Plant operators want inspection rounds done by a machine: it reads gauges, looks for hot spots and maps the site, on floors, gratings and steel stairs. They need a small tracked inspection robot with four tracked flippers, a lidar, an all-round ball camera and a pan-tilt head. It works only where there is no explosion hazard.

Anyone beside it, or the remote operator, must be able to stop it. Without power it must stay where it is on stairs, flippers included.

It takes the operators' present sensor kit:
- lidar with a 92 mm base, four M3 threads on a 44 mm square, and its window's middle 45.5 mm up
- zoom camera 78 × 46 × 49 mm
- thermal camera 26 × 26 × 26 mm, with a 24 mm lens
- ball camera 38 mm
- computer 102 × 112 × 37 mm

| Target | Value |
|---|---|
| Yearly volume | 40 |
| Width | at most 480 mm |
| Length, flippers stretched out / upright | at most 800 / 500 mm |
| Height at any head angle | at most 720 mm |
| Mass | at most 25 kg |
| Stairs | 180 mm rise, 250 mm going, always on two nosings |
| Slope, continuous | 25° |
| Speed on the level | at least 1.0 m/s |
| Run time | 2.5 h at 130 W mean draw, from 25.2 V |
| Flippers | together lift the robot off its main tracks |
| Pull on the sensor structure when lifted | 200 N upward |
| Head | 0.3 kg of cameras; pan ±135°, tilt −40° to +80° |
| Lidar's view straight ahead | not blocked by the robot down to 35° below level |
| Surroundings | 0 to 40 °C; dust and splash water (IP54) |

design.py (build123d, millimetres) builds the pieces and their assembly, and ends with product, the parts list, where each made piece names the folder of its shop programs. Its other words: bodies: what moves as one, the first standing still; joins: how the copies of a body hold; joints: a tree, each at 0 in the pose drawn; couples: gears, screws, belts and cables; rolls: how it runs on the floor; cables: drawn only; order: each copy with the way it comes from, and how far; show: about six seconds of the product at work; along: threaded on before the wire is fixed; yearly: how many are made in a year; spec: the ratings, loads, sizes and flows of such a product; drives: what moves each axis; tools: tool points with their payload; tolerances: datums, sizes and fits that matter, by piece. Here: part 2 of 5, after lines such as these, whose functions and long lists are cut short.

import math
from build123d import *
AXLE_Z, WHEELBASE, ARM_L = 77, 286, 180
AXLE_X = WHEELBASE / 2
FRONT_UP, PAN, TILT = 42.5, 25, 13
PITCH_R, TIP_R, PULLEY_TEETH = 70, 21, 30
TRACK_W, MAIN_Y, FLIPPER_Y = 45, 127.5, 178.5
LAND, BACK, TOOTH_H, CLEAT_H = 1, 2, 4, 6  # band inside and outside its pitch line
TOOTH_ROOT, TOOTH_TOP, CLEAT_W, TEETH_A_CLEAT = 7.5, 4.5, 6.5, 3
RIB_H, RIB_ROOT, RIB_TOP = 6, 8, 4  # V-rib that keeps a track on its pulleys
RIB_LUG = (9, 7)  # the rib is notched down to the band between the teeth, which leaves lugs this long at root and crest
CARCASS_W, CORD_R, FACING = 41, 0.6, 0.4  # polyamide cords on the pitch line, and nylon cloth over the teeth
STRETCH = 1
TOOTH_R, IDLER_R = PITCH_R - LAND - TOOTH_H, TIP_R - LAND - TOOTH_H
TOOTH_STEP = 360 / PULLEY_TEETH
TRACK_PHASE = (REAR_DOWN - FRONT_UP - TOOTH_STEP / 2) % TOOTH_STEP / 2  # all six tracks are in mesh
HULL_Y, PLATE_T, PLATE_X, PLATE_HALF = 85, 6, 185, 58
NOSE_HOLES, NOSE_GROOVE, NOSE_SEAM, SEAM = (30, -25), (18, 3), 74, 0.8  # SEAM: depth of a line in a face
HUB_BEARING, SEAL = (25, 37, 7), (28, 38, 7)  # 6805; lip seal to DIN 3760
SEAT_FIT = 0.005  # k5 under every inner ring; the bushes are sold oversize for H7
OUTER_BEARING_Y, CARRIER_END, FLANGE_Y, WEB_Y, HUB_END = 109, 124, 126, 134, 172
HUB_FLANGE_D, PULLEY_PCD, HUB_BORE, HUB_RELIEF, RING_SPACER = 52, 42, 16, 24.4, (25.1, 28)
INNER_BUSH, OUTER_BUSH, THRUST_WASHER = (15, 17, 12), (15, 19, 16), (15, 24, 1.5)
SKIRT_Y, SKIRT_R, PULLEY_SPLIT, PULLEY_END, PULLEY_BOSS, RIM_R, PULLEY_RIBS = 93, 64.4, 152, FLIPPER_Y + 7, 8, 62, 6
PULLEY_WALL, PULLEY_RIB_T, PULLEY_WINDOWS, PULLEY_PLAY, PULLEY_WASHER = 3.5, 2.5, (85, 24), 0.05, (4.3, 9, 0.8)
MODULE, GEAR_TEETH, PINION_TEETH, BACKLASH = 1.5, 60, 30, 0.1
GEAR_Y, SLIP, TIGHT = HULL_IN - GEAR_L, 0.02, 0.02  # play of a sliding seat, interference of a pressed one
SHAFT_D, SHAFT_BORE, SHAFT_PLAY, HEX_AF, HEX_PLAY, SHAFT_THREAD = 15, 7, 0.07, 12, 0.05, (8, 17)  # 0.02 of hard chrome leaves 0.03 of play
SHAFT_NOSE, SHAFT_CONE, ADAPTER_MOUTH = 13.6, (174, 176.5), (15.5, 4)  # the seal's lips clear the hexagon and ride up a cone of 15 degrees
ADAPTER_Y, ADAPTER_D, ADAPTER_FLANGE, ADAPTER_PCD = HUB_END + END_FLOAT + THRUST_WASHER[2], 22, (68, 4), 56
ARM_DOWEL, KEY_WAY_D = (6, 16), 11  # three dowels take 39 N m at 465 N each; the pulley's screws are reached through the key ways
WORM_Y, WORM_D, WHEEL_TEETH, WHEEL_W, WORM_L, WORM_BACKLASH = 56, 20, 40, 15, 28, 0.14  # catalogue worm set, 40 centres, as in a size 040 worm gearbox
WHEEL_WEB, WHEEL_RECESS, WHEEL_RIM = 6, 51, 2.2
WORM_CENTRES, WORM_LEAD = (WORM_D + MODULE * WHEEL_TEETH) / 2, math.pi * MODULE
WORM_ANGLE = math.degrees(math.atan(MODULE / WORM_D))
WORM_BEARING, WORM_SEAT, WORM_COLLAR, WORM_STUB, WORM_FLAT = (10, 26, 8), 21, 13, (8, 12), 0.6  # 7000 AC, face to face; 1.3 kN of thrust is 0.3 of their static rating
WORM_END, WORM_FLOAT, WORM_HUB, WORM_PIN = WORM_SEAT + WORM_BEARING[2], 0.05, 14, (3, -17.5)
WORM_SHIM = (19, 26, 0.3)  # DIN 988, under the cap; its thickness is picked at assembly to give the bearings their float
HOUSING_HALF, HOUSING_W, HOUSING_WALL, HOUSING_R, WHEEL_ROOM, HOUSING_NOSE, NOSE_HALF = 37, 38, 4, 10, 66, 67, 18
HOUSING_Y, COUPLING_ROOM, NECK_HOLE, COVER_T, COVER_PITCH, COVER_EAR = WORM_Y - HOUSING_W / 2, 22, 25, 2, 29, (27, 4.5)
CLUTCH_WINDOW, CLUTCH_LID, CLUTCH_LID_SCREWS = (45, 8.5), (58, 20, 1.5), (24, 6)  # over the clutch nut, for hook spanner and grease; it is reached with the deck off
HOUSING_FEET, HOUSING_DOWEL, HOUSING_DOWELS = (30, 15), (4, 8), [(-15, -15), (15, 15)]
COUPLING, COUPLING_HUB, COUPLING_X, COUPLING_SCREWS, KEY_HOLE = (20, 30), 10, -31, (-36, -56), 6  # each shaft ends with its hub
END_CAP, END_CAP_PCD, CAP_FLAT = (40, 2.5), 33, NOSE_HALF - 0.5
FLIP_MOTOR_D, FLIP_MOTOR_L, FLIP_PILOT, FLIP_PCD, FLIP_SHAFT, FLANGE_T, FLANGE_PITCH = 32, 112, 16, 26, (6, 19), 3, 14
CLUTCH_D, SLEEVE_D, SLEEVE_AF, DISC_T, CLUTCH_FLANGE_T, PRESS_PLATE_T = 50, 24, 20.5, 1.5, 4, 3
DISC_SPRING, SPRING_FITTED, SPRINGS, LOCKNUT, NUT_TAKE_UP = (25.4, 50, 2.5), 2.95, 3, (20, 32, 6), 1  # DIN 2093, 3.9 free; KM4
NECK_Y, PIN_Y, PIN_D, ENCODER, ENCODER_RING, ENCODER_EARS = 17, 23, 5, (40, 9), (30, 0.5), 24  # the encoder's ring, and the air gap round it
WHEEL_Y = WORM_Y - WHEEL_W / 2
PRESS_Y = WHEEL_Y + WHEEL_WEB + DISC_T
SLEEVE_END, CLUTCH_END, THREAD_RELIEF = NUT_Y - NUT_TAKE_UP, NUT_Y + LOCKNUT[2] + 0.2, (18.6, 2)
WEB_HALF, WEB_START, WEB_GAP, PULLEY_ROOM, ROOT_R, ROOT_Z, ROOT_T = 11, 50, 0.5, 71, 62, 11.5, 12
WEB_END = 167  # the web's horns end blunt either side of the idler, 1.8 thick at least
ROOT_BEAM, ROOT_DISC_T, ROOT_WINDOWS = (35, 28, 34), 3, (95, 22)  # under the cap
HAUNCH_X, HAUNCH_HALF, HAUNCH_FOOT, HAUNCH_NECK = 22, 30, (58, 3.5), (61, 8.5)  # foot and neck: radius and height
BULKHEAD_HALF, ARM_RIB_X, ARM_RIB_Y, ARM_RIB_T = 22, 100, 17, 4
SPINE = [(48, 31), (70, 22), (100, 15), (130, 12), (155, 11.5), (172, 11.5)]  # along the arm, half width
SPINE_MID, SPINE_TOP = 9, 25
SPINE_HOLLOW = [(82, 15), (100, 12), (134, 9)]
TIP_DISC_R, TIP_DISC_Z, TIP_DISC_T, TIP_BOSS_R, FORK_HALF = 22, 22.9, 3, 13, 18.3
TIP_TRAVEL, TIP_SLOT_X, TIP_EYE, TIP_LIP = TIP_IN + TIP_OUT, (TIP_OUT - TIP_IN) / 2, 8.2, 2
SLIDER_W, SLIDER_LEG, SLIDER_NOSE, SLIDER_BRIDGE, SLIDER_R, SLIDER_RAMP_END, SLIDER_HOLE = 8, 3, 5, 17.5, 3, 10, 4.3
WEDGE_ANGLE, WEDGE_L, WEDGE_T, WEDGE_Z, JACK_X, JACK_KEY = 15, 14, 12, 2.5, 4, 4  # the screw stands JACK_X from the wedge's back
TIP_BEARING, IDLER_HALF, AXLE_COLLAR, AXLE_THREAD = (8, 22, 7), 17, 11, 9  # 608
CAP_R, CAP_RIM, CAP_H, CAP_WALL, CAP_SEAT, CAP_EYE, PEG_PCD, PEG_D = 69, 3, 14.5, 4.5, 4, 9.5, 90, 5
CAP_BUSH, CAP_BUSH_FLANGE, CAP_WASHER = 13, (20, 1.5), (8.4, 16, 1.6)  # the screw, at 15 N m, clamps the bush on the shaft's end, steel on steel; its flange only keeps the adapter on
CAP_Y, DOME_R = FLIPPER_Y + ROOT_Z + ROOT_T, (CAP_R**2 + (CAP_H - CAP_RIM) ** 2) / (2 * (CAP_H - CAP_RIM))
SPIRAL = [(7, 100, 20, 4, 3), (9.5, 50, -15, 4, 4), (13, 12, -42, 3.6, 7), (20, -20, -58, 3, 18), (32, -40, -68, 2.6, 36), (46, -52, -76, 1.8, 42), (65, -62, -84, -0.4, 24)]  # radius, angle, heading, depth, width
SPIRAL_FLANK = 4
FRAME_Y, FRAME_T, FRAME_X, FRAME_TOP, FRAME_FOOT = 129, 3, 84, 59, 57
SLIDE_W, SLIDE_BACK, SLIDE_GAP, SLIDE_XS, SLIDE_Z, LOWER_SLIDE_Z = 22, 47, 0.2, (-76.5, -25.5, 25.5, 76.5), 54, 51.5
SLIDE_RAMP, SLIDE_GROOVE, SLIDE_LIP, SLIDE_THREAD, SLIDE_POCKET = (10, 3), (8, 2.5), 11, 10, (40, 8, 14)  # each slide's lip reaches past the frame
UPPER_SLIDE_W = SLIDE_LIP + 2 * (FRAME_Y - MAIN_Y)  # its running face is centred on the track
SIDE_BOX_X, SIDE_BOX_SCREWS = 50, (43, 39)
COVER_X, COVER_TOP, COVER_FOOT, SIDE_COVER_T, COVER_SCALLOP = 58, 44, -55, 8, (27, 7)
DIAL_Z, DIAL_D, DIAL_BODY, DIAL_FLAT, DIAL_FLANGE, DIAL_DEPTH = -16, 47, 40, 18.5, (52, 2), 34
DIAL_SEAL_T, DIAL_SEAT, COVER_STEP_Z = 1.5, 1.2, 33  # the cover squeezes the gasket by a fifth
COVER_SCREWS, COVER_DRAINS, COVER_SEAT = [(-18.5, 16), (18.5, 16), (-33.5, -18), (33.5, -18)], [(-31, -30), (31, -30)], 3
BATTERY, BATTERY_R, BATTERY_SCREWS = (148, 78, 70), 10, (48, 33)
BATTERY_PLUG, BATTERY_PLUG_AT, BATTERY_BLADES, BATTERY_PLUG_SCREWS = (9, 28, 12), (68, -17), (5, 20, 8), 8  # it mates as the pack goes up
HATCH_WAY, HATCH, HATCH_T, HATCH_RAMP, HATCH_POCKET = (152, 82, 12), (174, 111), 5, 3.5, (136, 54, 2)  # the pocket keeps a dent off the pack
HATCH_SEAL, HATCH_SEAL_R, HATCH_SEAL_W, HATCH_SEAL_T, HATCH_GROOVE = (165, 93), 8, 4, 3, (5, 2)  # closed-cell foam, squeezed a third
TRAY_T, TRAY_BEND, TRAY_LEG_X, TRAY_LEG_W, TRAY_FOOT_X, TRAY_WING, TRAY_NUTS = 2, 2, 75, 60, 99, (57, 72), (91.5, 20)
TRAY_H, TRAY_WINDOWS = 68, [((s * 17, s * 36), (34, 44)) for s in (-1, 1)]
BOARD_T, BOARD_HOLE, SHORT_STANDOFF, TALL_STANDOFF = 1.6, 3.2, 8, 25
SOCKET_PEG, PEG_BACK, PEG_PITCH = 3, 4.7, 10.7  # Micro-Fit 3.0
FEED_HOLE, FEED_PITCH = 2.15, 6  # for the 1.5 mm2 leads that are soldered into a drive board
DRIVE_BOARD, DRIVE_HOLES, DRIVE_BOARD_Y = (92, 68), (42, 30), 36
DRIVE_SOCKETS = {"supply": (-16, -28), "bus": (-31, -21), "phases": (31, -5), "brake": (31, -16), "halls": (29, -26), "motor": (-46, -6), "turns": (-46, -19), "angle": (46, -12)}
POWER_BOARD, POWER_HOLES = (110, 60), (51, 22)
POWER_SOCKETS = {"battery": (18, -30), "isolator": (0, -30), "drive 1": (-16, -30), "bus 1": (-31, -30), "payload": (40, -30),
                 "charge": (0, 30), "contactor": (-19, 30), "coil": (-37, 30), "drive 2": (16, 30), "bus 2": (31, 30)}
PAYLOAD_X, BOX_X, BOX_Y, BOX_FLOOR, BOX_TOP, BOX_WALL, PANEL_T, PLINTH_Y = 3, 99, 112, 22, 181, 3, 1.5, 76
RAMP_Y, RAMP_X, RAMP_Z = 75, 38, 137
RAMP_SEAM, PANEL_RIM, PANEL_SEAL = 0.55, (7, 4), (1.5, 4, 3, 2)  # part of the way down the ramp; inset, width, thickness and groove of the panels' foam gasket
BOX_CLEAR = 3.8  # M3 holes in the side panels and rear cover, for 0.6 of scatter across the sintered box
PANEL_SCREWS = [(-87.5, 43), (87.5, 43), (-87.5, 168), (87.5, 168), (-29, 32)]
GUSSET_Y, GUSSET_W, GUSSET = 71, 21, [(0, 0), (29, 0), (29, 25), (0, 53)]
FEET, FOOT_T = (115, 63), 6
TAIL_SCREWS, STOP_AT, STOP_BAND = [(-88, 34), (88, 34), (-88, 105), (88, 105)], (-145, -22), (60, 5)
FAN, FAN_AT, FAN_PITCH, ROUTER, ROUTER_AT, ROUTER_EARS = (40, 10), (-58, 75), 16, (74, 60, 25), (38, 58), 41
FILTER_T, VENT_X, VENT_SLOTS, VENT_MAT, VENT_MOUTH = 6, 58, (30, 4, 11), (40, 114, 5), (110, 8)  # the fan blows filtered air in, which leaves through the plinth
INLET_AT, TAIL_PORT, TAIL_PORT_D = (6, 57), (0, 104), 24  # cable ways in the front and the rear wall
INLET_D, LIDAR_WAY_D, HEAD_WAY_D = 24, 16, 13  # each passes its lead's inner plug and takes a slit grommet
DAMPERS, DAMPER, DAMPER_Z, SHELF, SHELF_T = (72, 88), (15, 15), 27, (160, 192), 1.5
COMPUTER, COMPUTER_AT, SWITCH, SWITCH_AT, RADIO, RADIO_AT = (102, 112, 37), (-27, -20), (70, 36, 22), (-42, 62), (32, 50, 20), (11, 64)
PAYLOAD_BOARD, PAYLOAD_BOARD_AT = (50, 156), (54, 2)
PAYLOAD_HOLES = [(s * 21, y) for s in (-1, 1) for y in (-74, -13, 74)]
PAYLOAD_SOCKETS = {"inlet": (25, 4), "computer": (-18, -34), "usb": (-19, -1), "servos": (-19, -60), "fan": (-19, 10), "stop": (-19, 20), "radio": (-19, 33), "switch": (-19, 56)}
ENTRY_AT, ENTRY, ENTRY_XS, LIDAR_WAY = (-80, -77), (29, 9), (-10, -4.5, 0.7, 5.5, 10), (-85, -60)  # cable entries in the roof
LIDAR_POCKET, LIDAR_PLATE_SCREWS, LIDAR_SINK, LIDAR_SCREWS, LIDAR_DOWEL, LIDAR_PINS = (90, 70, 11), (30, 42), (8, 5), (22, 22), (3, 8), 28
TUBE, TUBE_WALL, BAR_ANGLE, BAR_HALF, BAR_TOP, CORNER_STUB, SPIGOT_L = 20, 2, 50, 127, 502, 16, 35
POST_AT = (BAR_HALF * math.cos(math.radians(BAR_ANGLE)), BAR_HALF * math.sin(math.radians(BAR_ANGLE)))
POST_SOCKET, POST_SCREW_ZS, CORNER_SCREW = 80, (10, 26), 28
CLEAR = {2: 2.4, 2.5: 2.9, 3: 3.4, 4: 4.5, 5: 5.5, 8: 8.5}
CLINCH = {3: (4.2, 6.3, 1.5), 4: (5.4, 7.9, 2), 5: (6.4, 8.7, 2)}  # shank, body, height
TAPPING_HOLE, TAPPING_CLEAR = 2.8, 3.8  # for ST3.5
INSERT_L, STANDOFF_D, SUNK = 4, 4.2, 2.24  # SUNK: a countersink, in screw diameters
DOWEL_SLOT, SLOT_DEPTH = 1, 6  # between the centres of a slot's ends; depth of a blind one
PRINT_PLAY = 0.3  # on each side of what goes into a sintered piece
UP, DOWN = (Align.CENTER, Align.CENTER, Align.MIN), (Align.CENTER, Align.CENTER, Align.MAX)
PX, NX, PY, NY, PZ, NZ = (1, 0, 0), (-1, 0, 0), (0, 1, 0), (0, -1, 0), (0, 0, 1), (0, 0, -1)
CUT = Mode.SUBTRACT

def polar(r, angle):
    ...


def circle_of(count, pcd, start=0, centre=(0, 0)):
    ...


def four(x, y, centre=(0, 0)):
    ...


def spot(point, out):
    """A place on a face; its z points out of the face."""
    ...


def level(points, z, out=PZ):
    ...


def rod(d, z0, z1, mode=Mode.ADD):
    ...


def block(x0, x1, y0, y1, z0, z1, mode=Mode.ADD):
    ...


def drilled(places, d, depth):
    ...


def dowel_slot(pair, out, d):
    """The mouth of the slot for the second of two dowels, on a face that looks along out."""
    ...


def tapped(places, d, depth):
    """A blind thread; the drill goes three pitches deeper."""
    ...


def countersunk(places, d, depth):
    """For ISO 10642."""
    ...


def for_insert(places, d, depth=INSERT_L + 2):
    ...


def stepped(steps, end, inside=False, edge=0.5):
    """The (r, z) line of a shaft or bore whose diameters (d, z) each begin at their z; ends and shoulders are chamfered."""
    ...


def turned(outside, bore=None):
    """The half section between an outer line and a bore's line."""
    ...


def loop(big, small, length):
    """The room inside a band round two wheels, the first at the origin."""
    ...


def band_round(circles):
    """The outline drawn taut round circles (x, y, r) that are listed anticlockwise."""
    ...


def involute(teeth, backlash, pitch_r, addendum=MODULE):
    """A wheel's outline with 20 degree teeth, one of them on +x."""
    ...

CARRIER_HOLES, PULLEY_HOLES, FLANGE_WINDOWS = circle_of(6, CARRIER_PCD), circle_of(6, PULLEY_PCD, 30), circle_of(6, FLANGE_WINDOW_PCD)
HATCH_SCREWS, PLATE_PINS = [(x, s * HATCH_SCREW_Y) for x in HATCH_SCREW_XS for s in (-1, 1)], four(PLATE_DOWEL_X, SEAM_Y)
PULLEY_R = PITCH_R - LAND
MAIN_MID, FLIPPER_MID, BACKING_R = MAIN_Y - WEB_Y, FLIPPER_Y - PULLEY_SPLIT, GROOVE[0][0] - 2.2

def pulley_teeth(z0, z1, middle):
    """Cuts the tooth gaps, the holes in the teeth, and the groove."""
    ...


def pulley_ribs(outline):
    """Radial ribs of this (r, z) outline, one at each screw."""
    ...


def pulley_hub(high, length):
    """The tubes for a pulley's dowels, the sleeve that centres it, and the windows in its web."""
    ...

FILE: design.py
DISH = [(HUB_FLANGE_D / 2 + 1, 0), (BACKING_R - 2, FLIPPER_MID - 2)]  # the flipper pulley's web rises to its groove


def make_flipper_pulley():
    mid, low, top = FLIPPER_MID, FLIPPER_MID - TRACK_W / 2, PULLEY_END - PULLEY_SPLIT
    with BuildPart() as pulley:
        with BuildSketch(Plane.XZ):
            Polygon((0, 0), *DISH, (BACKING_R, mid - 2), (RIM_R, mid - 4.5), (RIM_R, low), (PULLEY_R, low), (PULLEY_R, top),
                    (RIM_R, top), (RIM_R, mid + 4.5), (BACKING_R, mid + 1.5), *[(r - 0.8, z + PULLEY_WALL) for r, z in DISH[::-1]], (0, PULLEY_WALL), align=None)
        revolve(axis=Axis.Z)
        pulley_ribs([(DISH[0][0], 1), (RIM_R + 1, low + 1), (RIM_R + 1, mid - 3.5), (DISH[1][0], mid - 1)])
        pulley_teeth(low, top, mid)
        pulley_hub(PULLEY_BOSS, HUB_END - PULLEY_SPLIT)
    return pulley.part


def along_track(small, length, s):
    """The place on a track's pitch line s on from the back of its first wheel; x points outward."""
    lean = math.asin((PITCH_R - small) / length)
    wrap, run = PITCH_R * (math.pi / 2 + lean), length * math.cos(lean)
    whole = 2 * (wrap + run) + small * (math.pi - 2 * lean)
    s %= whole
    side, s = (1, s) if s <= whole / 2 else (-1, whole - s)
    if s <= wrap:
        normal, centre, r = math.pi + s / PITCH_R, (0, 0), PITCH_R
    elif s <= wrap + run:
        normal, centre, r = 1.5 * math.pi + lean, polar(s - wrap, math.degrees(lean)), PITCH_R
    else:
        normal, centre, r = 1.5 * math.pi + lean + (s - wrap - run) / small, (length, 0), small
    x, y = polar(r, math.degrees(normal))
    return Location((centre[0] + x, side * (centre[1] + y)), side * math.degrees(normal)), whole


def tooth_places(small, length, phase):
    whole = along_track(small, length, 0)[1]
    count = round(whole / (math.radians(TOOTH_STEP) * PITCH_R))
    return [along_track(small, length, phase + k * whole / count)[0] * Pos(-STRETCH, 0) for k in range(count)]


def inside_cords(small, length, by):
    """The room inside a track as it is moulded, from so far inside its cords."""
    return loop(PITCH_R - STRETCH - by, small - STRETCH - by, length)


def tooth(start=0.0, skin=0.0):
    """A tooth's corners from so far inside the pitch line, less a skin."""
    flank, top = (TOOTH_ROOT - TOOTH_TOP) / 2 / TOOTH_H, skin - LAND - TOOTH_H
    half = lambda x: TOOTH_ROOT / 2 + flank * (x + LAND) - skin * math.hypot(1, flank)
    return (-start, -half(-start)), (-start, half(-start)), (top, half(top)), (top, -half(top))


def carcass(small, length, phase):
    """The cord ply and the cloth under it, which lie on the mould's core before the rubber is pressed round them."""
    inset = lambda by: inside_cords(small, length, by)
    with BuildSketch(mode=Mode.PRIVATE) as filling:  # the rubber inside a tooth
        Polygon(*tooth(CORD_R, FACING), align=None)
        fillet(filling.vertices().group_by(Axis.X)[-1], FACING)
    with BuildPart() as plies:
        with BuildSketch():
            add(inset(-CORD_R))
            add(inset(LAND), mode=CUT)
            with Locations(*tooth_places(small, length, phase)):
                Polygon(*tooth(), align=None)
                add(filling.sketch, mode=CUT)
        extrude(amount=CARCASS_W / 2, both=True)
        extrude(inset(CORD_R), RIB_ROOT / 2 + 0.5, both=True, mode=CUT)  # the cloth is laid in two strips, either side of the rib
    return plies.part


def track(small, length, phase):
    """The track's whole shape, carcass included."""
    places, inset = tooth_places(small, length, phase), lambda by: inside_cords(small, length, by)
    with BuildPart() as band:
        with BuildSketch():
            add(inset(-BACK))
            with Locations(*places[::TEETH_A_CLEAT]):
                with Locations((BACK + CLEAT_H / 2 - 1.5, 0)):
                    RectangleRounded(CLEAT_H + 3, CLEAT_W, 2)
            add(inset(LAND), mode=CUT)
            with Locations(*places):
                Polygon(*tooth(), align=None)
        extrude(amount=TRACK_W / 2, both=True)
        with BuildPart() as rib:
            extrude(inset(0), RIB_ROOT / 2, both=True)
            flank = (RIB_ROOT - RIB_TOP) / 2 / RIB_H
            sections = [(-RIB_ROOT / 2 - flank, LAND - 1), (-RIB_TOP / 2, LAND + RIB_H), (RIB_TOP / 2, LAND + RIB_H), (RIB_ROOT / 2 + flank, LAND - 1)]
            for low, high in zip(sections, sections[1:]):
                loft([Pos(0, 0, z) * inset(by) for z, by in (low, high)], ruled=True, mode=CUT)
            with BuildSketch(mode=Mode.PRIVATE) as lugs:
                (root, crest), foot, end = RIB_LUG, -LAND / 2, -LAND - RIB_H - 1
                half = lambda x: (root + (root - crest) * (x + LAND) / RIB_H) / 2
                with Locations(*places):
                    Polygon((foot, -half(foot)), (foot, half(foot)), (end, half(end)), (end, -half(end)), align=None)
            extrude(lugs.sketch, RIB_ROOT, both=True, mode=Mode.INTERSECT)
    return band.part


def track_rubber(*size):
    with BuildPart() as rubber:
        add(track(*size))
        add(carcass(*size), mode=CUT)
    return rubber.part


# The tracks are cured in their running shape and not on a round drum; with the rib notched only the band bends, by a tenth at most
MAIN_LOOP = (PITCH_R, WHEELBASE, WHEELBASE + PITCH_R * math.radians(180 + FRONT_UP + TRACK_PHASE - 6 * TOOTH_STEP))
FLIPPER_LOOP = (TIP_R, ARM_L, PITCH_R * math.radians(TRACK_PHASE))


def make_main_track():  # 69 teeth
    return track_rubber(*MAIN_LOOP)


def make_flipper_track():  # 45 teeth
    return track_rubber(*FLIPPER_LOOP)


# ================================================================ flipper arms
ADAPTER_L, ADAPTER_FACE = CAP_Y - ADAPTER_Y, FLIPPER_Y + ROOT_Z - ADAPTER_Y
ADAPTER_OUT = stepped([(THRUST_WASHER[1], 0), (ADAPTER_FLANGE[0], ADAPTER_FACE - ADAPTER_FLANGE[1]), (ADAPTER_D, ADAPTER_FACE)], ADAPTER_L)
ADAPTER_HOLES, ADAPTER_PINS, PEGS = circle_of(3, ADAPTER_PCD), circle_of(3, ADAPTER_PCD, 60), circle_of(3, PEG_PCD)
SHAFT_END, HEX_Y = CAP_Y, SHAFT_CONE[1] + 0.5


def shaft_line(d):
    """The flipper shaft's outside, with this diameter between its cones."""
    half = [(d / 2, SHAFT_CONE[0]), (SHAFT_NOSE / 2, SHAFT_CONE[1]), (SHAFT_NOSE / 2, SHAFT_END - 0.5), (SHAFT_NOSE / 2 - 0.5, SHAFT_END)]
    return [(r, -z) for r, z in half[::-1]] + half


def make_flipper_shaft():
    with BuildPart() as shaft:
        revolve(turned(shaft_line(SHAFT_D - SHAFT_PLAY)), Axis.Z)
        Hole(SHAFT_BORE / 2)
        for s in (-1, 1):
            with BuildSketch(Plane.XY.offset(s * HEX_Y)):
                Circle(SHAFT_D)
                RegularPolygon(HEX_AF / 2, 6, major_radius=False, rotation=30, mode=CUT)
            extrude(amount=s * (SHAFT_END - HEX_Y), mode=CUT)
            drilled(level([(0, 0)], s * SHAFT_END, (0, 0, s)), *SHAFT_THREAD)
        drilled([spot((SHAFT_D / 2, 0, PIN_Y), PX)], PIN_D, SHAFT_D)
    return shaft.part


def make_arm_adapter():
    with BuildPart() as adapter:
        revolve(turned(ADAPTER_OUT), Axis.Z)
        with BuildSketch():
            RegularPolygon((HEX_AF + HEX_PLAY) / 2, 6, major_radius=False, rotation=30)
        extrude(amount=ADAPTER_L, mode=CUT)
        drilled(level([(0, 0)], 0, NZ), *ADAPTER_MOUTH)
        for points, d in ((ADAPTER_HOLES, 4), (ADAPTER_PINS, ARM_DOWEL[0]), (PULLEY_HOLES, KEY_WAY_D)):
            drilled(level(points, ADAPTER_FACE), d, ADAPTER_FLANGE[1])
    return adapter.part


CAP_BUSH_OUT = stepped([(CAP_BUSH_FLANGE[0], 0), (CAP_BUSH, CAP_BUSH_FLANGE[1])], CAP_SEAT, edge=0.3)


def make_cap_bush():
    with BuildPart() as bush:
        revolve(turned(CAP_BUSH_OUT), Axis.Z)
        Hole(CLEAR[8] / 2)
    return bush.part


SLIDER_HALF, WEDGE_RISE = FORK_HALF + SLIDER_LEG, math.tan(math.radians(WEDGE_ANGLE))
CHANNEL_W, CHANNEL_HALF = SLIDER_W + 2 * PRINT_PLAY, SLIDER_HALF + PRINT_PLAY


def ramp_x(z):
    """The yoke's back, from the tip axle."""
    return -SLIDER_BRIDGE - SLIDER_LEG - WEDGE_RISE * (z + SLIDER_HALF)


WEDGE_X = ramp_x(WEDGE_Z) - WEDGE_T


def make_flipper_arm():
    edge = lambda by: inside_cords(TIP_R, ARM_L, LAND + TOOTH_H + by)
    outer, disc_top = ROOT_Z + ROOT_T, TIP_DISC_Z + TIP_DISC_T
    flange = ADAPTER_FLANGE[0] / 2
    with BuildPart(mode=Mode.PRIVATE) as haunch:  # it bears on the rim of the adapter's flange
        with BuildSketch(Plane.XZ):
            Polygon((flange, HAUNCH_FOOT[1]), HAUNCH_FOOT, HAUNCH_NECK, (PULLEY_ROOM, HAUNCH_NECK[1]), (PULLEY_ROOM, ROOT_Z), (ROOT_R, outer), (flange, outer), align=None)
        revolve(axis=Axis.Z)
        block(HAUNCH_X, ARM_L, -HAUNCH_HALF, HAUNCH_HALF, 0, outer, Mode.INTERSECT)
    with BuildPart() as arm:
        extrude(edge(WEB_GAP), WEB_HALF, both=True)
        with BuildSketch():  # way for the track's rib
            add(edge(0))
            add(edge(RIB_H - TOOTH_H + 0.8), mode=CUT)
        extrude(amount=RIB_ROOT / 2, both=True, mode=CUT)
        for x0, x1 in ((-PITCH_R, WEB_START), (WEB_END, ARM_L + TIP_R)):
            block(x0, x1, -PITCH_R, PITCH_R, -WEB_HALF, WEB_HALF, CUT)
        for s in (-1, 1):
            for x, half in SPINE:
                with BuildSketch(Plane.YZ.offset(x)):
                    with Locations((0, s * SPINE_MID)):
                        Ellipse(half, SPINE_TOP - SPINE_MID)
            loft()
        rod(2 * PULLEY_ROOM, -disc_top, ROOT_Z, CUT)
        with BuildSketch(Plane.XY.offset(outer)):  # disc that carries the cap
            Circle(ROOT_R)
            with Locations(*circle_of(3, ROOT_WINDOWS[0], 60)):
                Circle(ROOT_WINDOWS[1] / 2, mode=CUT)
        extrude(amount=-ROOT_DISC_T)
        extrude(Plane.XY.offset(ROOT_Z) * loop(*ROOT_BEAM), ROOT_T, dir=PZ)  # beam from the adapter into the spine
        rod(2 * CAP_R + 0.6, outer, outer + 5, CUT)
        with BuildSketch():  # hollow, open toward the pulley
            add(edge(6))
            with Locations((SPINE_HOLLOW[-1][0], 0)):
                Rectangle(PITCH_R, 2 * PITCH_R, align=(Align.MIN, Align.CENTER), mode=CUT)
        extrude(amount=WEB_HALF - 3, both=True, mode=CUT)
        for s in (-1, 1):
            for x, half in SPINE_HOLLOW:
                with BuildSketch(Plane.YZ.offset(x)):
                    with Locations((0, s * (SPINE_MID - 1))):
                        Ellipse(half, SPINE_TOP - SPINE_MID - 2.5)
            loft(ruled=True, mode=CUT)
        with BuildSketch():  # bulkhead and its ribs; the hollow stays open either side of it
            Rectangle(SPINE_HOLLOW[0][0], 2 * BULKHEAD_HALF, align=(Align.MIN, Align.CENTER))
            with Locations((0, -ARM_RIB_Y), (0, ARM_RIB_Y)):
                Rectangle(ARM_RIB_X, ARM_RIB_T, align=(Align.MIN, Align.CENTER))
            Circle(PULLEY_ROOM, mode=CUT)
        extrude(amount=WEB_HALF, both=True)
        add(haunch.part)
        for s in (-1, 1):
            with BuildSketch(Plane.XZ.shift_origin((ARM_L, 0, 0))) as disc:
                Polygon(*[(r, s * z) for r, z in [(0, FORK_HALF), (TIP_BOSS_R, FORK_HALF), (TIP_BOSS_R, TIP_DISC_Z), (TIP_DISC_R, TIP_DISC_Z), (TIP_DISC_R, disc_top), (0, disc_top)]], align=None)
                fillet(disc.vertices().group_by(Axis.X)[-1].sort_by(Axis.Y)[-1 if s > 0 else 0], 2)
            revolve(axis=Axis((ARM_L, 0, 0), PZ))
        tip = Plane.XY.shift_origin((ARM_L + TIP_SLOT_X, 0, 0))
        for width, half in ((2 * IDLER_R + 2.6, FORK_HALF), (TIP_EYE, disc_top - TIP_LIP)):  # room for idler and screw heads as the track is tensioned
            with BuildSketch(tip):
                SlotCenterToCenter(TIP_TRAVEL, width)
            extrude(amount=half, both=True, mode=CUT)
        block(ARM_L + WEDGE_X, ARM_L + TIP_DISC_R, -CHANNEL_W / 2, CHANNEL_W / 2, -CHANNEL_HALF, CHANNEL_HALF, CUT)  # channel of yoke and wedge
        drilled(level([(ARM_L + WEDGE_X + JACK_X, 0)], -disc_top, NZ), JACK_KEY, disc_top)  # for the jack screw's key
        drilled(level([(ARM_L, 0)], disc_top), TIP_EYE, 2 * disc_top)
        drilled(level([(0, 0)], outer), ADAPTER_D + 2 * PRINT_PLAY, ROOT_T)
        for points, d in ((ADAPTER_HOLES, CLEAR[4]), (ADAPTER_PINS, ARM_DOWEL[0]), (PULLEY_HOLES, KEY_WAY_D), (PEGS, PEG_D + 2 * PRINT_PLAY)):
            drilled(level(points, outer), d, ROOT_T)
    return arm.part


def tip_yoke_outline():
    """Along the arm from the tip axle, and along that axle."""
    back = [(ramp_x(SLIDER_RAMP_END), SLIDER_HALF), *[(ramp_x(z), z) for z in (SLIDER_RAMP_END, -SLIDER_HALF)]]
    with BuildSketch(mode=Mode.PRIVATE) as outline:
        Polygon((SLIDER_NOSE, -SLIDER_HALF), (SLIDER_NOSE, SLIDER_HALF), *back, align=None)
        RectangleRounded(2 * SLIDER_BRIDGE, 2 * FORK_HALF, SLIDER_R, mode=CUT)
    return outline.sketch


SLIDER_HOLES = [((0, s * SLIDER_HALF, 0), (0, s, 0)) for s in (-1, 1)]


def make_tip_yoke():
    with BuildPart() as yoke:
        extrude(tip_yoke_outline(), SLIDER_W / 2, both=True)
        drilled([spot(*hole) for hole in SLIDER_HOLES], SLIDER_HOLE, SLIDER_LEG)
    return yoke.part


def wedge_blank():
    end, rise = WEDGE_L / 2, WEDGE_RISE * WEDGE_L / 2
    with BuildSketch(mode=Mode.PRIVATE) as blank:
        Polygon((0, -end), (WEDGE_T + rise, -end), (WEDGE_T - rise, end), (0, end), align=None)
    return blank.sketch


def make_tip_wedge():
    with BuildPart() as wedge:
        extrude(wedge_blank(), SLIDER_W / 2, both=True)
        drilled([spot((JACK_X, WEDGE_L / 2, 0), PY)], 4, WEDGE_L)
    return wedge.part


def make_hub_cap():
    dome = lambda r, under=0: (r, CAP_H - under - DOME_R + math.sqrt(DOME_R**2 - r * r))
    eye, boss, seat = CAP_EYE + 2, 13, ROOT_R - 4
    flange, bore = CAP_BUSH_FLANGE[0] / 2 + PRINT_PLAY, CAP_BUSH / 2 + PRINT_PLAY
    over = lambda p, by: Vector(p.X, p.Y, dome(p.length, -by)[1])
    with BuildPart(mode=Mode.PRIVATE) as scoop:  # one of three spirals: a steep flank, and a shallow one toward the eye
        for r, angle, heading, depth, width in SPIRAL:
            foot, inward = Vector(*polar(r, angle)), Vector(*polar(1, heading - 90))
            root, run_out = over(foot, -depth), over(foot + inward * width, 0.3)
            with BuildLine(mode=Mode.PRIVATE) as section:
                Polyline(root, over(foot - inward * SPIRAL_FLANK, 0.6), over(foot, 4), run_out)
                Spline(run_out, over(foot + inward * width / 2, -0.3 * depth), root)
            add(Face(section.wire()))
        loft()
    with BuildPart() as cap:
        with BuildSketch(Plane.XZ) as half:
            with BuildLine():
                ThreePointArc(dome(eye), dome(CAP_R / 2), dome(CAP_R))
                Polyline(dome(CAP_R), (CAP_R, 0), (seat, 0), dome(seat, CAP_WALL))
                ThreePointArc(dome(seat, CAP_WALL), dome(CAP_R / 2, CAP_WALL), dome(boss + 3, CAP_WALL))
                Polyline(dome(boss + 3, CAP_WALL), (boss, 3), (boss, 0), (flange, 0), (flange, CAP_BUSH_FLANGE[1]), (bore, CAP_BUSH_FLANGE[1]), (bore, CAP_SEAT), (CAP_EYE - 1, CAP_SEAT), (CAP_EYE, CAP_H - 5), dome(eye))
            make_face()
            fillet(half.vertices().group_by(Axis.X)[-1].sort_by(Axis.Y)[-1], 2)
        revolve(axis=Axis.Z)
        with PolarLocations(0, 3):
            add(scoop.part, mode=CUT)
        with Locations(*PEGS):
            rod(PEG_D, -4, dome(PEG_PCD / 2, CAP_WALL)[1] + 1)
    return cap.part


IDLER_OUT = stepped([(2 * IDLER_R, -IDLER_HALF)], IDLER_HALF)
IDLER_SEAT, AXLE_SEAT = TIP_BEARING[1] - 0.1, TIP_BEARING[0] + SEAT_FIT  # acetal stays tight on the ring to 60 C
IDLER_IN = stepped([(IDLER_SEAT, -IDLER_HALF), (TIP_BEARING[1] - 4, TIP_BEARING[2] - IDLER_HALF), (IDLER_SEAT, IDLER_HALF - TIP_BEARING[2])], IDLER_HALF, inside=True)
IDLER_GROOVE = (2 * (IDLER_R - RIB_H + TOOTH_H - 0.5), 6)
AXLE_OUT = stepped([(AXLE_SEAT, -FORK_HALF), (AXLE_COLLAR, TIP_BEARING[2] - IDLER_HALF), (AXLE_SEAT, IDLER_HALF - TIP_BEARING[2])], FORK_HALF, edge=0.4)


def make_tip_idler():
    with BuildPart() as idler:
        revolve(turned(IDLER_OUT, IDLER_IN), Axis.Z)
        with BuildSketch():
            Circle(IDLER_R + 1)
            Circle(IDLER_GROOVE[0] / 2, mode=CUT)
        extrude(amount=IDLER_GROOVE[1] / 2, both=True, mode=CUT)
    return idler.part


def make_tip_axle():
    with BuildPart() as axle:
        revolve(turned(AXLE_OUT), Axis.Z)
        tapped([spot((0, 0, s * FORK_HALF), (0, 0, s)) for s in (-1, 1)], 4, AXLE_THREAD)
    return axle.part


# ================================================================ worm drive with slip clutch
WORM_FOOT, WORM_MID = -PLATE_HALF, HOUSING_W / 2
COVER_EARS = [(s * COVER_EAR[0], HOUSING_HALF - COVER_EAR[1]) for s in (1, -1)]
COVER_HOLES, ENCODER_HOLES = COVER_EARS + [(s * COVER_PITCH, -COVER_PITCH) for s in (-1, 1)], [(s * ENCODER_EARS, 0) for s in (-1, 1)]
END_CAP_HOLES, FLANGE_HOLES, FLIP_HOLES = circle_of(2, END_CAP_PCD, 45), four(FLANGE_PITCH, FLANGE_PITCH), circle_of(4, FLIP_PCD)
LID_Z, LID_HOLES = HOUSING_W + COVER_T - CLUTCH_LID[1] / 2, [(s * CLUTCH_LID_SCREWS[0], CLUTCH_LID_SCREWS[1]) for s in (-1, 1)]
LID_TAPS = [(x, HOUSING_HALF, LID_Z - y) for x, y in LID_HOLES]
FOOT_TAPS, FOOT_PIN_HOLES = ([(x, WORM_FOOT, WORM_MID + z) for x, z in points] for points in (four(*HOUSING_FEET), HOUSING_DOWELS))


def cover_outline():
    wheel, corner = (0, 0, HOUSING_HALF), HOUSING_HALF - COVER_PITCH
    return band_round([wheel, *[(x, y, COVER_EAR[1]) for x, y in COVER_EARS], wheel, (-COVER_PITCH, -COVER_PITCH, corner), (COVER_PITCH, -COVER_PITCH, corner)])


def housing_outline():
    side, shoulder = HOUSING_HALF, NOSE_HALF - WORM_CENTRES
    with BuildSketch(mode=Mode.PRIVATE) as outline:
        Polygon((side, WORM_FOOT), (side, 0), (-side, 0), (-side, shoulder), (-HOUSING_NOSE, shoulder), (-HOUSING_NOSE, WORM_FOOT), align=None)
        fillet([v for v in outline.vertices() if (v.X, v.Y) == (-side, shoulder)], HOUSING_R)
        add(cover_outline())
    return outline.sketch


def make_worm_housing():
    front = lambda points: [spot((HOUSING_HALF, y - WORM_CENTRES, WORM_MID + z), PX) for y, z in points]
    back = lambda points: [spot((-HOUSING_NOSE, y - WORM_CENTRES, WORM_MID + z), NX) for y, z in points]
    with BuildPart() as housing:
        extrude(housing_outline(), HOUSING_W, dir=PZ)
        rod(WHEEL_ROOM, HOUSING_WALL, HOUSING_W, CUT)
        rod(NECK_HOLE, 0, HOUSING_WALL, CUT)
        drilled(front([(0, 0)]), WORM_BEARING[1] + SLIP, HOUSING_HALF + WORM_END)
        drilled(back([(0, 0)]), COUPLING_ROOM, HOUSING_NOSE - WORM_END)
        drilled([spot((x, -WORM_CENTRES, 0), NZ) for x in COUPLING_SCREWS], KEY_HOLE, WORM_MID)
        block(-CLUTCH_WINDOW[0] / 2, CLUTCH_WINDOW[0] / 2, 0, HOUSING_HALF, HOUSING_W - CLUTCH_WINDOW[1], HOUSING_W, CUT)
        tapped(level(COVER_HOLES, HOUSING_W) + [spot(tap, PY) for tap in LID_TAPS], 3, 6)
        drilled(level(ENCODER_HOLES, HOUSING_WALL), 3, HOUSING_WALL)
        tapped(front(END_CAP_HOLES) + back(FLANGE_HOLES), 3, 7)
        tapped([spot(tap, NY) for tap in FOOT_TAPS], 4, 6)
        drilled([spot(FOOT_PIN_HOLES[0], NY)], HOUSING_DOWEL[0], SLOT_DEPTH)
        extrude(dowel_slot(FOOT_PIN_HOLES, NY, HOUSING_DOWEL[0]), -SLOT_DEPTH, mode=CUT)
    return housing.part


def make_worm_cover():
    with BuildPart() as cover:
        with BuildSketch():
            add(cover_outline())
            Circle(HUB_BEARING[0] / 2 + 0.4, mode=CUT)
            with Locations(*COVER_HOLES):
                Circle(CLEAR[3] / 2, mode=CUT)
        extrude(amount=COVER_T, dir=PZ)
    return cover.part


def make_clutch_lid():
    with BuildPart() as lid:
        with BuildSketch():
            RectangleRounded(*CLUTCH_LID[:2], 2)
            with Locations(*LID_HOLES):
                Circle(CLEAR[3] / 2, mode=CUT)
        extrude(amount=CLUTCH_LID[2])
    return lid.part


CAP_SPIGOT = HOUSING_HALF - WORM_END - WORM_FLOAT - WORM_SHIM[2]
END_CAP_OUT = stepped([(WORM_BEARING[1] - 0.05, -CAP_SPIGOT), (END_CAP[0], 0)], END_CAP[1], edge=0.4)
END_CAP_RECESS = (20, 2)


def make_worm_cap():
    with BuildPart() as cap:
        revolve(turned(END_CAP_OUT), Axis.Z)
        drilled(level([(0, 0)], -CAP_SPIGOT, NZ), *END_CAP_RECESS)
        drilled(level(END_CAP_HOLES, END_CAP[1]), CLEAR[3], END_CAP[1])
        for s in (-1, 1):  # flats that clear the floor
            block(s * CAP_FLAT, s * END_CAP[0], -END_CAP[0], END_CAP[0], 0, END_CAP[1], CUT)
    return cap.part


def motor_flange_blank():
    with BuildSketch(mode=Mode.PRIVATE) as blank:
        RectangleRounded(2 * NOSE_HALF - 0.4, HOUSING_W, 2)
        Circle(FLIP_PILOT / 2 + 0.1, mode=CUT)
        with Locations(*FLANGE_HOLES):
            Circle(CLEAR[3] / 2, mode=CUT)
    return blank.sketch


def make_motor_flange():
    with BuildPart() as flange:
        extrude(motor_flange_blank(), FLANGE_T)
        countersunk(level(FLIP_HOLES, FLANGE_T), 3, FLANGE_T)
    return flange.part


WORM_TIP, WORM_ROOT = WORM_D / 2 + MODULE, WORM_D / 2 - 1.25 * MODULE
WORM_GAP = WORM_LEAD / 2 + WORM_BACKLASH - 2 * 1.25 * MODULE * math.tan(math.radians(20))  # at the root
WORM_JOURNAL, WHEEL_PITCH_R = WORM_BEARING[0] + SEAT_FIT, MODULE * WHEEL_TEETH / 2 / math.cos(math.radians(WORM_ANGLE))
WORM_SHAFT_OUT = stepped([(WORM_STUB[0], -WORM_END - WORM_STUB[1]), (WORM_JOURNAL, -WORM_END), (WORM_COLLAR, WORM_L / 2), (WORM_JOURNAL, WORM_SEAT)], WORM_END)


def make_worm_shaft():
    with BuildPart() as shaft:
        revolve(turned(WORM_SHAFT_OUT), Axis.Z)
        block(-WORM_STUB[0], WORM_STUB[0], WORM_STUB[0] / 2 - WORM_FLAT, WORM_STUB[0], -WORM_END - WORM_STUB[1], -WORM_END - 3, CUT)
        drilled([spot((WORM_HUB / 2, 0, WORM_PIN[1]), PX)], WORM_PIN[0], WORM_HUB)
    return shaft.part

def make_worm():
    flank = (WORM_TIP + 0.3 - WORM_ROOT) * math.tan(math.radians(20))
    with BuildPart(mode=Mode.PRIVATE) as turn:
        with BuildSketch(Plane.XZ):
            Polygon((WORM_ROOT, -WORM_GAP / 2), (WORM_TIP + 0.3, -WORM_GAP / 2 - flank), (WORM_TIP + 0.3, WORM_GAP / 2 + flank), (WORM_ROOT, WORM_GAP / 2), align=None)
        sweep(path=Edge.make_helix(WORM_LEAD, WORM_LEAD, WORM_D / 2), is_frenet=True)
    with BuildPart() as worm:
        add(Rot(0, 0, 100) * revolve(turned(stepped([(WORM_HUB, -WORM_SEAT), (2 * WORM_TIP, -WORM_L / 2)], WORM_L / 2)), Axis.Z, mode=Mode.PRIVATE))
        for k in range(-4, 4):
            with Locations((0, 0, k * WORM_LEAD)):
                add(turn.part, mode=CUT)
        Hole((WORM_JOURNAL + SLIP) / 2)
        drilled([spot((WORM_HUB / 2, 0, WORM_PIN[1]), PX)], WORM_PIN[0], WORM_HUB)
    return worm.part


def make_worm_wheel():  # its hobbed flanks wrap the worm as its throat does; they are drawn as helical ones
    twist = math.degrees(WHEEL_W / 2 * math.tan(math.radians(WORM_ANGLE)) / WHEEL_PITCH_R)
    teeth, throat = involute(WHEEL_TEETH, WORM_BACKLASH, WHEEL_PITCH_R, WHEEL_RIM), WORM_D / 2 - MODULE
    with BuildPart() as wheel:
        loft([Pos(0, 0, s * WHEEL_W / 2) * Rot(0, 0, s * twist) * teeth for s in (-1, 1)], ruled=True)
        Torus(WHEEL_PITCH_R + MODULE + throat, throat, mode=CUT)
        drilled(level([(0, 0)], WHEEL_W / 2), WHEEL_RECESS, WHEEL_W - WHEEL_WEB)
        Hole(SLEEVE_D / 2 + SLIP)
    return wheel.part


CLUTCH_FACE = WHEEL_Y - DISC_T - NECK_Y
CLUTCH_OUT = stepped([(SLEEVE_D, 0), (CLUTCH_D, CLUTCH_FACE - CLUTCH_FLANGE_T), (SLEEVE_D, CLUTCH_FACE), (LOCKNUT[0], SLEEVE_END - NECK_Y)], CLUTCH_END - NECK_Y)
CLUTCH_IN = stepped([(SHAFT_D, 0)], CLUTCH_END - NECK_Y, inside=True)
CLUTCH_FLATS_Z = PRESS_Y - 0.5 - NECK_Y


def make_clutch_hub():
    with BuildPart() as clutch:
        revolve(turned(CLUTCH_OUT, CLUTCH_IN), Axis.Z)
        with BuildSketch(Plane.XY.offset(SLEEVE_END - NECK_Y)):
            Circle(SLEEVE_D)
            Circle(THREAD_RELIEF[0] / 2, mode=CUT)
        extrude(amount=THREAD_RELIEF[1], mode=CUT)
        for s in (-1, 1):
            block(s * SLEEVE_AF / 2, s * SLEEVE_D, -SLEEVE_D, SLEEVE_D, CLUTCH_FLATS_Z, SLEEVE_END - NECK_Y, CUT)
        drilled([spot((SLEEVE_D / 2, 0, PIN_Y - NECK_Y), PX)], PIN_D, SLEEVE_D)
    return clutch.part


def make_pressure_plate():
    with BuildPart() as plate:
        with BuildSketch():
            Circle(SLEEVE_D / 2 + 0.2)
            Rectangle(SLEEVE_AF + 0.3, CLUTCH_D, mode=Mode.INTERSECT)
        keyed = extrude(amount=PRESS_PLATE_T, mode=Mode.PRIVATE)
        rod(CLUTCH_D, 0, PRESS_PLATE_T)
        add(keyed, mode=CUT)
    return plate.part


# ================================================================ between the wheels
def track_frame_blank():
    with BuildSketch(mode=Mode.PRIVATE) as blank:
        with Locations((0, (FRAME_TOP - FRAME_FOOT) / 2)):
            Rectangle(2 * FRAME_X, FRAME_TOP + FRAME_FOOT)
        with Locations((-AXLE_X, 0), (AXLE_X, 0)):
            Circle(PULLEY_ROOM, mode=CUT)
        fillet(blank.vertices(), 3)
        with BuildSketch(mode=CUT):
            with Locations((0, DIAL_Z)):
                Circle(DIAL_BODY / 2 + 0.2)
                Rectangle(2 * DIAL_FLAT + 0.4, 2 * DIAL_BODY, mode=Mode.INTERSECT)
        with Locations(*[(x, SLIDE_Z) for x in SLIDE_XS]):
            Circle(CLEAR[4] / 2, mode=CUT)
    return blank.sketch


FRAME_SUNK = four(*SIDE_BOX_SCREWS) + [(x, -LOWER_SLIDE_Z) for x in SLIDE_XS]


def make_track_frame():
    with BuildPart() as frame:
        extrude(track_frame_blank(), FRAME_T)
        countersunk(level(FRAME_SUNK, FRAME_T), 4, FRAME_T)
        drilled(level(COVER_SCREWS, FRAME_T), 3, FRAME_T)
    return frame.part


SLIDE_H, RIB_Z = TOOTH_R - STRETCH - SLIDE_GAP - SLIDE_BACK, MAIN_Y - FRAME_Y
SLIDES = {"lower": (SLIDE_W, FRAME_FOOT - SLIDE_BACK, LOWER_SLIDE_Z - SLIDE_BACK), "upper": (UPPER_SLIDE_W, FRAME_TOP - SLIDE_BACK, SLIDE_Z - SLIDE_BACK)}  # width behind the frame, its edge, the screws
SLIDE_POCKETS = [((a + b) / 2, SLIDE_H / 2 - 1.5) for a, b in zip(SLIDE_XS, SLIDE_XS[1:])]


def slide_outline():
    ramp, drop = SLIDE_RAMP
    with BuildSketch(mode=Mode.PRIVATE) as outline:
        Polygon((-FRAME_X, 0), (FRAME_X, 0), (FRAME_X, SLIDE_H - drop), (FRAME_X - ramp, SLIDE_H), (ramp - FRAME_X, SLIDE_H), (-FRAME_X, SLIDE_H - drop), align=None)
    return outline.sketch


def slide(kind):
    """It backs a run of the main track, and its groove holds the rib both ways."""
    width, edge, screws = SLIDES[kind]
    with BuildPart() as part:
        extrude(Pos(0, 0, SLIDE_LIP) * slide_outline(), -width - SLIDE_LIP)
        block(-FRAME_X, FRAME_X, 0, edge, 0, SLIDE_LIP, CUT)
        block(-FRAME_X, FRAME_X, SLIDE_H - SLIDE_GROOVE[1], SLIDE_H, RIB_Z - SLIDE_GROOVE[0] / 2, RIB_Z + SLIDE_GROOVE[0] / 2, CUT)
        tapped(level([(x, screws) for x in SLIDE_XS], 0), 4, SLIDE_THREAD)
        if kind == "lower":
            with BuildSketch(Plane.XY.offset(-width)):
                with Locations(*SLIDE_POCKETS):
                    SlotOverall(*SLIDE_POCKET[:2])
            extrude(amount=SLIDE_POCKET[2], mode=CUT)
    return part.part


def make_track_slide():  # under the frame
    return slide("lower")


def make_upper_slide():
    return slide("upper")


def make_dial_gasket():
    with BuildPart() as gasket:
        rod(DIAL_FLANGE[0], 0, DIAL_SEAL_T)
        Hole(DIAL_BODY / 2 + 0.5)
    return gasket.part


def make_side_box():
    depth = FRAME_Y - HULL_Y
    with BuildPart() as box:
        with BuildSketch():
            RectangleRounded(2 * SIDE_BOX_X, 2 * SLIDE_BACK, 5)
            RectangleRounded(2 * SIDE_BOX_X - 6, 2 * SLIDE_BACK - 6, 2, mode=CUT)
            with Locations(*four(*SIDE_BOX_SCREWS)):
                Circle(6)
                Circle(CLEAR[4] / 2, mode=CUT)
        extrude(amount=depth)
    return box.part


def make_side_cover():
    at, rise = COVER_SCALLOP
    with BuildPart() as cover:
        with BuildSketch() as outline:
            with BuildLine():
                Polyline((-COVER_X + 8, COVER_FOOT), (-COVER_X, COVER_FOOT), (-COVER_X, COVER_TOP), (COVER_X, COVER_TOP), (COVER_X, COVER_FOOT), (COVER_X - 8, COVER_FOOT))
                Spline((COVER_X - 8, COVER_FOOT), (at, COVER_FOOT + rise), (0, COVER_FOOT + 1), (-at, COVER_FOOT + rise), (-COVER_X + 8, COVER_FOOT), tangents=(NX, NX))
            make_face()
        extrude(amount=SIDE_COVER_T, dir=PZ)
        fillet(cover.edges().filter_by(Axis.X).group_by(Axis.Y)[-1].sort_by(Axis.Z)[-1], SIDE_COVER_T - 1)
        block(-COVER_X, COVER_X, COVER_STEP_Z - SEAM, COVER_STEP_Z + SEAM, SIDE_COVER_T - SEAM, SIDE_COVER_T, CUT)  # line under the rounded top
        with Locations((0, DIAL_Z)):
            rod(DIAL_D, 0, SIDE_COVER_T, CUT)
            rod(DIAL_FLANGE[0] + 0.6, 0, DIAL_SEAT + DIAL_FLANGE[1], CUT)
        with Locations((0, DIAL_Z, SIDE_COVER_T)):
            Cone(DIAL_D / 2, DIAL_D / 2 + 4.5, 4, align=DOWN, mode=CUT)
        drilled(level(COVER_SCREWS, SIDE_COVER_T), 6, SIDE_COVER_T - COVER_SEAT)
        drilled(level(COVER_SCREWS, COVER_SEAT), CLEAR[3], COVER_SEAT)
        drilled(level(COVER_DRAINS, SIDE_COVER_T), 4.5, SIDE_COVER_T)
    return cover.part


# ================================================================ battery tray and boards
DRIVE_STANDOFFS = [p for s in (-1, 1) for p in four(*DRIVE_HOLES, (0, s * DRIVE_BOARD_Y))]
BATTERY_PLUG_HOLES = [(BATTERY_PLUG_AT[0], BATTERY_PLUG_AT[1] + s * BATTERY_PLUG_SCREWS) for s in (-1, 1)]


def bent(line, thickness, radius):
    """The section of a sheet whose middle follows the line, bent at every corner."""
    with BuildSketch(mode=Mode.PRIVATE) as section:
        with BuildLine():
            FilletPolyline(*line, radius=radius + thickness / 2)
        trace(line_width=thickness)
    return section.sketch


def make_battery_tray():
    leg, low, top = TRAY_LEG_X + TRAY_T / 2, TRAY_T / 2, TRAY_H + TRAY_T / 2
    with BuildPart() as tray:
        section = bent([(-TRAY_FOOT_X, low), (-leg, low), (-leg, top), (leg, top), (leg, low), (TRAY_FOOT_X, low)], TRAY_T, TRAY_BEND)
        extrude(Plane.XZ * section, TRAY_LEG_W / 2, both=True)
        with BuildSketch(Plane.XY.offset(TRAY_H)):
            RectangleRounded(2 * TRAY_WING[0], 2 * TRAY_WING[1], 4)
        extrude(amount=TRAY_T)
        with BuildSketch(Plane.XY.offset(TRAY_H)):
            for centre, size in TRAY_WINDOWS:
                with Locations(centre):
                    RectangleRounded(*size, 8)
        extrude(amount=TRAY_T, mode=CUT)
        drilled(level(BATTERY_PLUG_HOLES, TRAY_H + TRAY_T), CLEAR[3], TRAY_T)
        drilled(level(four(*TRAY_NUTS), TRAY_T), CLINCH[4][0], TRAY_T)
        drilled(level(DRIVE_STANDOFFS + four(*POWER_HOLES), TRAY_H + TRAY_T), STANDOFF_D, TRAY_T)
    return tray.part


def hatch_ring(width=HATCH_SEAL_W):
    more = (width - HATCH_SEAL_W) / 2
    with BuildSketch(mode=Mode.PRIVATE) as ring:
        for inset, mode in ((-more, Mode.ADD), (HATCH_SEAL_W + more, CUT)):
            RectangleRounded(HATCH_SEAL[0] - 2 * inset, HATCH_SEAL[1] - 2 * inset, HATCH_SEAL_R - inset, mode=mode)
    return ring.sketch


def hatch_blank():
    with BuildSketch(mode=Mode.PRIVATE) as blank:
        RectangleRounded(*HATCH, 6)
    return blank.sketch


def make_battery_hatch():  # it is also the skid plate
    with BuildPart() as hatch:
        extrude(hatch_blank(), HATCH_T)
        with BuildSketch(Plane.XZ):
            for s in (-1, 1):
                Polygon((s * (HATCH[0] / 2 - HATCH_RAMP), 0), (s * HATCH[0] / 2, 0), (s * HATCH[0] / 2, HATCH_RAMP), align=None)
        extrude(amount=HATCH[1] / 2, both=True, mode=CUT)
        with BuildSketch(Plane.XY.offset(HATCH_T)):
            RectangleRounded(*HATCH_POCKET[:2], 10)
        extrude(amount=-HATCH_POCKET[2], mode=CUT)
        extrude(Plane.XY.offset(HATCH_T) * hatch_ring(HATCH_GROOVE[0]), HATCH_GROOVE[1], dir=NZ, mode=CUT)
        countersunk(level(HATCH_SCREWS, 0, NZ), 3, HATCH_T)
        countersunk(level(four(*BATTERY_SCREWS), 0, NZ), 4, HATCH_T)
    return hatch.part


def make_hatch_gasket():
    with BuildPart() as gasket:
        extrude(hatch_ring(), HATCH_SEAL_T, dir=PZ)
    return gasket.part


def board(size, holes, pegs=(), peg_d=SOCKET_PEG):
    with BuildPart() as pcb:
        with BuildSketch():
            Rectangle(*size)
            with Locations(*holes):
                Circle(BOARD_HOLE / 2, mode=CUT)
            for peg in pegs:
                with Locations(peg):
                    Circle(peg_d / 2, mode=CUT)
        extrude(amount=BOARD_T)
    return pcb.part


def make_drive_board():
    x, y = DRIVE_SOCKETS["supply"]
    return board(DRIVE_BOARD, four(*DRIVE_HOLES), [(x + s * FEED_PITCH / 2, y) for s in (-1, 1)], FEED_HOLE)


def make_power_board():
    x, y = POWER_SOCKETS["payload"]
    return board(POWER_BOARD, four(*POWER_HOLES), [(x, y + PEG_BACK)])


def make_payload_board():
    x, y = PAYLOAD_SOCKETS["inlet"]
    return board(PAYLOAD_BOARD, PAYLOAD_HOLES, [(x - PEG_BACK, y + s * PEG_PITCH / 2) for s in (-1, 1)])


# ================================================================ payload box
POSTS = [(-POST_AT[0], -POST_AT[1]), POST_AT]
PANEL_HOLES = [((-s * x, s * BOX_Y, z), (0, s, 0)) for s in (-1, 1) for x, z in PANEL_SCREWS]
PLATE_HOLES = four(*LIDAR_PLATE_SCREWS, (-PAYLOAD_X, 0))
FAN_HOLES, ROUTER_HOLES = four(FAN_PITCH, FAN_PITCH, FAN_AT), [(ROUTER_AT[0] + s * ROUTER_EARS, ROUTER_AT[1]) for s in (-1, 1)]
UNIT_TAPS = {"computer": four(40, 45), "switch": [(-25, 0), (25, 0)], "radio": [(0, -15), (0, 15)]}
UNIT_HOLES = [(x + a, y + b) for (a, b), holes in zip((COMPUTER_AT, SWITCH_AT, RADIO_AT), UNIT_TAPS.values()) for x, y in holes]


def on_rear_wall(points, x=-BOX_X):
    return [spot((x, y, z), NX) for y, z in points]


def panel_ring(inset, width):
    """A frame inside the side panel's edge, about the panel's middle."""
    with BuildSketch(mode=Mode.PRIVATE) as ring:
        for by, mode in ((inset, Mode.ADD), (inset + width, CUT)):
            Rectangle(2 * (BOX_X - by), BOX_TOP - BOX_FLOOR - 2 * by, mode=mode)
    return ring.sketch


def make_panel_gasket():
    with BuildPart() as gasket:
        extrude(panel_ring(*PANEL_SEAL[:2]), PANEL_SEAL[2])
    return gasket.part


def make_payload_box():
    w, low, roof = BOX_WALL, BOX_FLOOR + BOX_WALL, BOX_TOP - BOX_WALL
    with BuildPart() as box:
        block(-BOX_X, BOX_X, -BOX_Y, BOX_Y, BOX_FLOOR, BOX_TOP)
        block(w - BOX_X, BOX_X - w, -BOX_Y, BOX_Y, low, roof, CUT)
        with BuildSketch(Plane.XZ):  # ramp through which the lidar sees the ground
            Polygon((RAMP_X - 5, BOX_TOP), (BOX_X, RAMP_Z - 3.7), (BOX_X, BOX_TOP), align=None)
        extrude(amount=RAMP_Y + w, both=True)
        with BuildSketch(Plane.XZ):
            Polygon((RAMP_X, BOX_TOP), (BOX_X, RAMP_Z), (BOX_X, BOX_TOP), align=None)
        extrude(amount=RAMP_Y, both=True, mode=CUT)
        with Locations(Location((RAMP_X + RAMP_SEAM * (BOX_X - RAMP_X), 0, BOX_TOP - RAMP_SEAM * (BOX_TOP - RAMP_Z)), (0, math.degrees(math.atan2(BOX_TOP - RAMP_Z, BOX_X - RAMP_X)), 0))):
            Box(SEAM, 2 * RAMP_Y, SEAM, align=DOWN, mode=CUT)
        sides = [Plane((0, s * BOX_Y, (BOX_FLOOR + BOX_TOP) / 2), x_dir=PX, z_dir=(0, -s, 0)) for s in (-1, 1)]
        for side in sides:  # rims for the gaskets
            extrude(side * panel_ring(0, PANEL_RIM[0]), PANEL_RIM[1])
        with BuildSketch():  # plinth between the tracks
            Rectangle(2 * BOX_X, 2 * PLINTH_Y)
            Rectangle(2 * (BOX_X - w), 2 * (PLINTH_Y - w), mode=CUT)
            Rectangle(w, 2 * PLINTH_Y)
        extrude(amount=BOX_FLOOR)
        for s in (-1, 1):
            with BuildSketch(Plane.XZ.offset(s * (GUSSET_Y + GUSSET_W / 2))):
                Polygon(*[(BOX_X + x, z) for x, z in GUSSET], align=None)
            extrude(amount=GUSSET_W / 2, both=True)
            for end in (-1, 1):
                block(end * BOX_X, end * (FEET[0] + 8), s * (FEET[1] - 8), s * GUSSET_Y, 0, FOOT_T)
        drilled(level(four(*FEET), FOOT_T), CLEAR[5], FOOT_T)
        for (x, y, z), (_, s, _) in PANEL_HOLES:  # corner blocks for the side panels
            x0, x1 = (x - 5, x + 5) if abs(x) < BOX_X / 2 else (x - math.copysign(5, x), math.copysign(BOX_X, x))
            block(x0, x1, y, y - s * 8, *((z - 5, BOX_TOP) if z > BOX_TOP / 2 else (BOX_FLOOR, z + 5)))
        for x, y in POSTS:  # sockets
            s = math.copysign(1, y)
            block(x - s * (TUBE / 2 + w), s * BOX_X, y - s * (TUBE / 2 + w), s * BOX_Y, BOX_TOP - POST_SOCKET - w, BOX_TOP)
            with Locations((x, y + s * PRINT_PLAY, BOX_TOP)):  # the screws draw the post against the inner wall
                Box(TUBE + 2 * PRINT_PLAY, TUBE + 2 * PRINT_PLAY, POST_SOCKET, align=DOWN, mode=CUT)
            drilled([spot((x, y - s * (TUBE / 2 + w), BOX_TOP - POST_SOCKET + z), (0, -s, 0)) for z in POST_SCREW_ZS], TAPPING_CLEAR, w)
        for side in sides:
            extrude(side * panel_ring(PANEL_SEAL[0] - PRINT_PLAY, PANEL_SEAL[1] + 2 * PRINT_PLAY), PANEL_SEAL[3], mode=CUT)
        for_insert([spot(*hole) for hole in PANEL_HOLES], 3, 8)
        with Locations(*four(*DAMPERS)):
            rod(DAMPER[0], low, DAMPER_Z)
        drilled(level(four(*DAMPERS), DAMPER_Z), CLEAR[4], DAMPER_Z - BOX_FLOOR)
        with Locations(*PLATE_HOLES):
            rod(11, roof - 6, roof)
        for_insert(level(PLATE_HOLES, BOX_TOP), 4, w + 6)
        with Locations(*on_rear_wall(TAIL_SCREWS + FAN_HOLES + ROUTER_HOLES, w - BOX_X)):
            Cylinder(4, 4, align=DOWN)
        for_insert(on_rear_wall(TAIL_SCREWS + FAN_HOLES + ROUTER_HOLES), 3, w + 4)
        drilled(on_rear_wall([FAN_AT]), FAN[0] - 4, w)
        drilled(on_rear_wall([TAIL_PORT]), TAIL_PORT_D, w)
        drilled([spot((BOX_X, *INLET_AT), PX)], INLET_D, w)
        drilled(level([LIDAR_WAY], BOX_TOP), LIDAR_WAY_D, w)
        with BuildSketch(Plane.XY.offset(roof)):
            with Locations(ENTRY_AT):
                SlotOverall(*ENTRY)
        extrude(amount=w, mode=CUT)
        with BuildSketch(Plane.XY.offset(BOX_FLOOR)):  # air outlets into the plinth, and out at its front, away from the tracks
            with Locations((VENT_X, 0)):
                with GridLocations(0, 10, 1, VENT_SLOTS[2]):
                    SlotOverall(*VENT_SLOTS[:2])
        extrude(amount=w, mode=CUT)
        block(BOX_X - w, BOX_X, -VENT_MOUTH[0] / 2, VENT_MOUTH[0] / 2, 0, VENT_MOUTH[1], CUT)
    return box.part


def make_side_panel():
    middle = (BOX_FLOOR + BOX_TOP) / 2
    with BuildPart() as panel:
        with BuildSketch():
            RectangleRounded(2 * BOX_X, BOX_TOP - BOX_FLOOR, 1)
            with Locations(*[(x, z - middle) for x, z in PANEL_SCREWS]):
                Circle(BOX_CLEAR / 2, mode=CUT)
        extrude(amount=PANEL_T)
    return panel.part
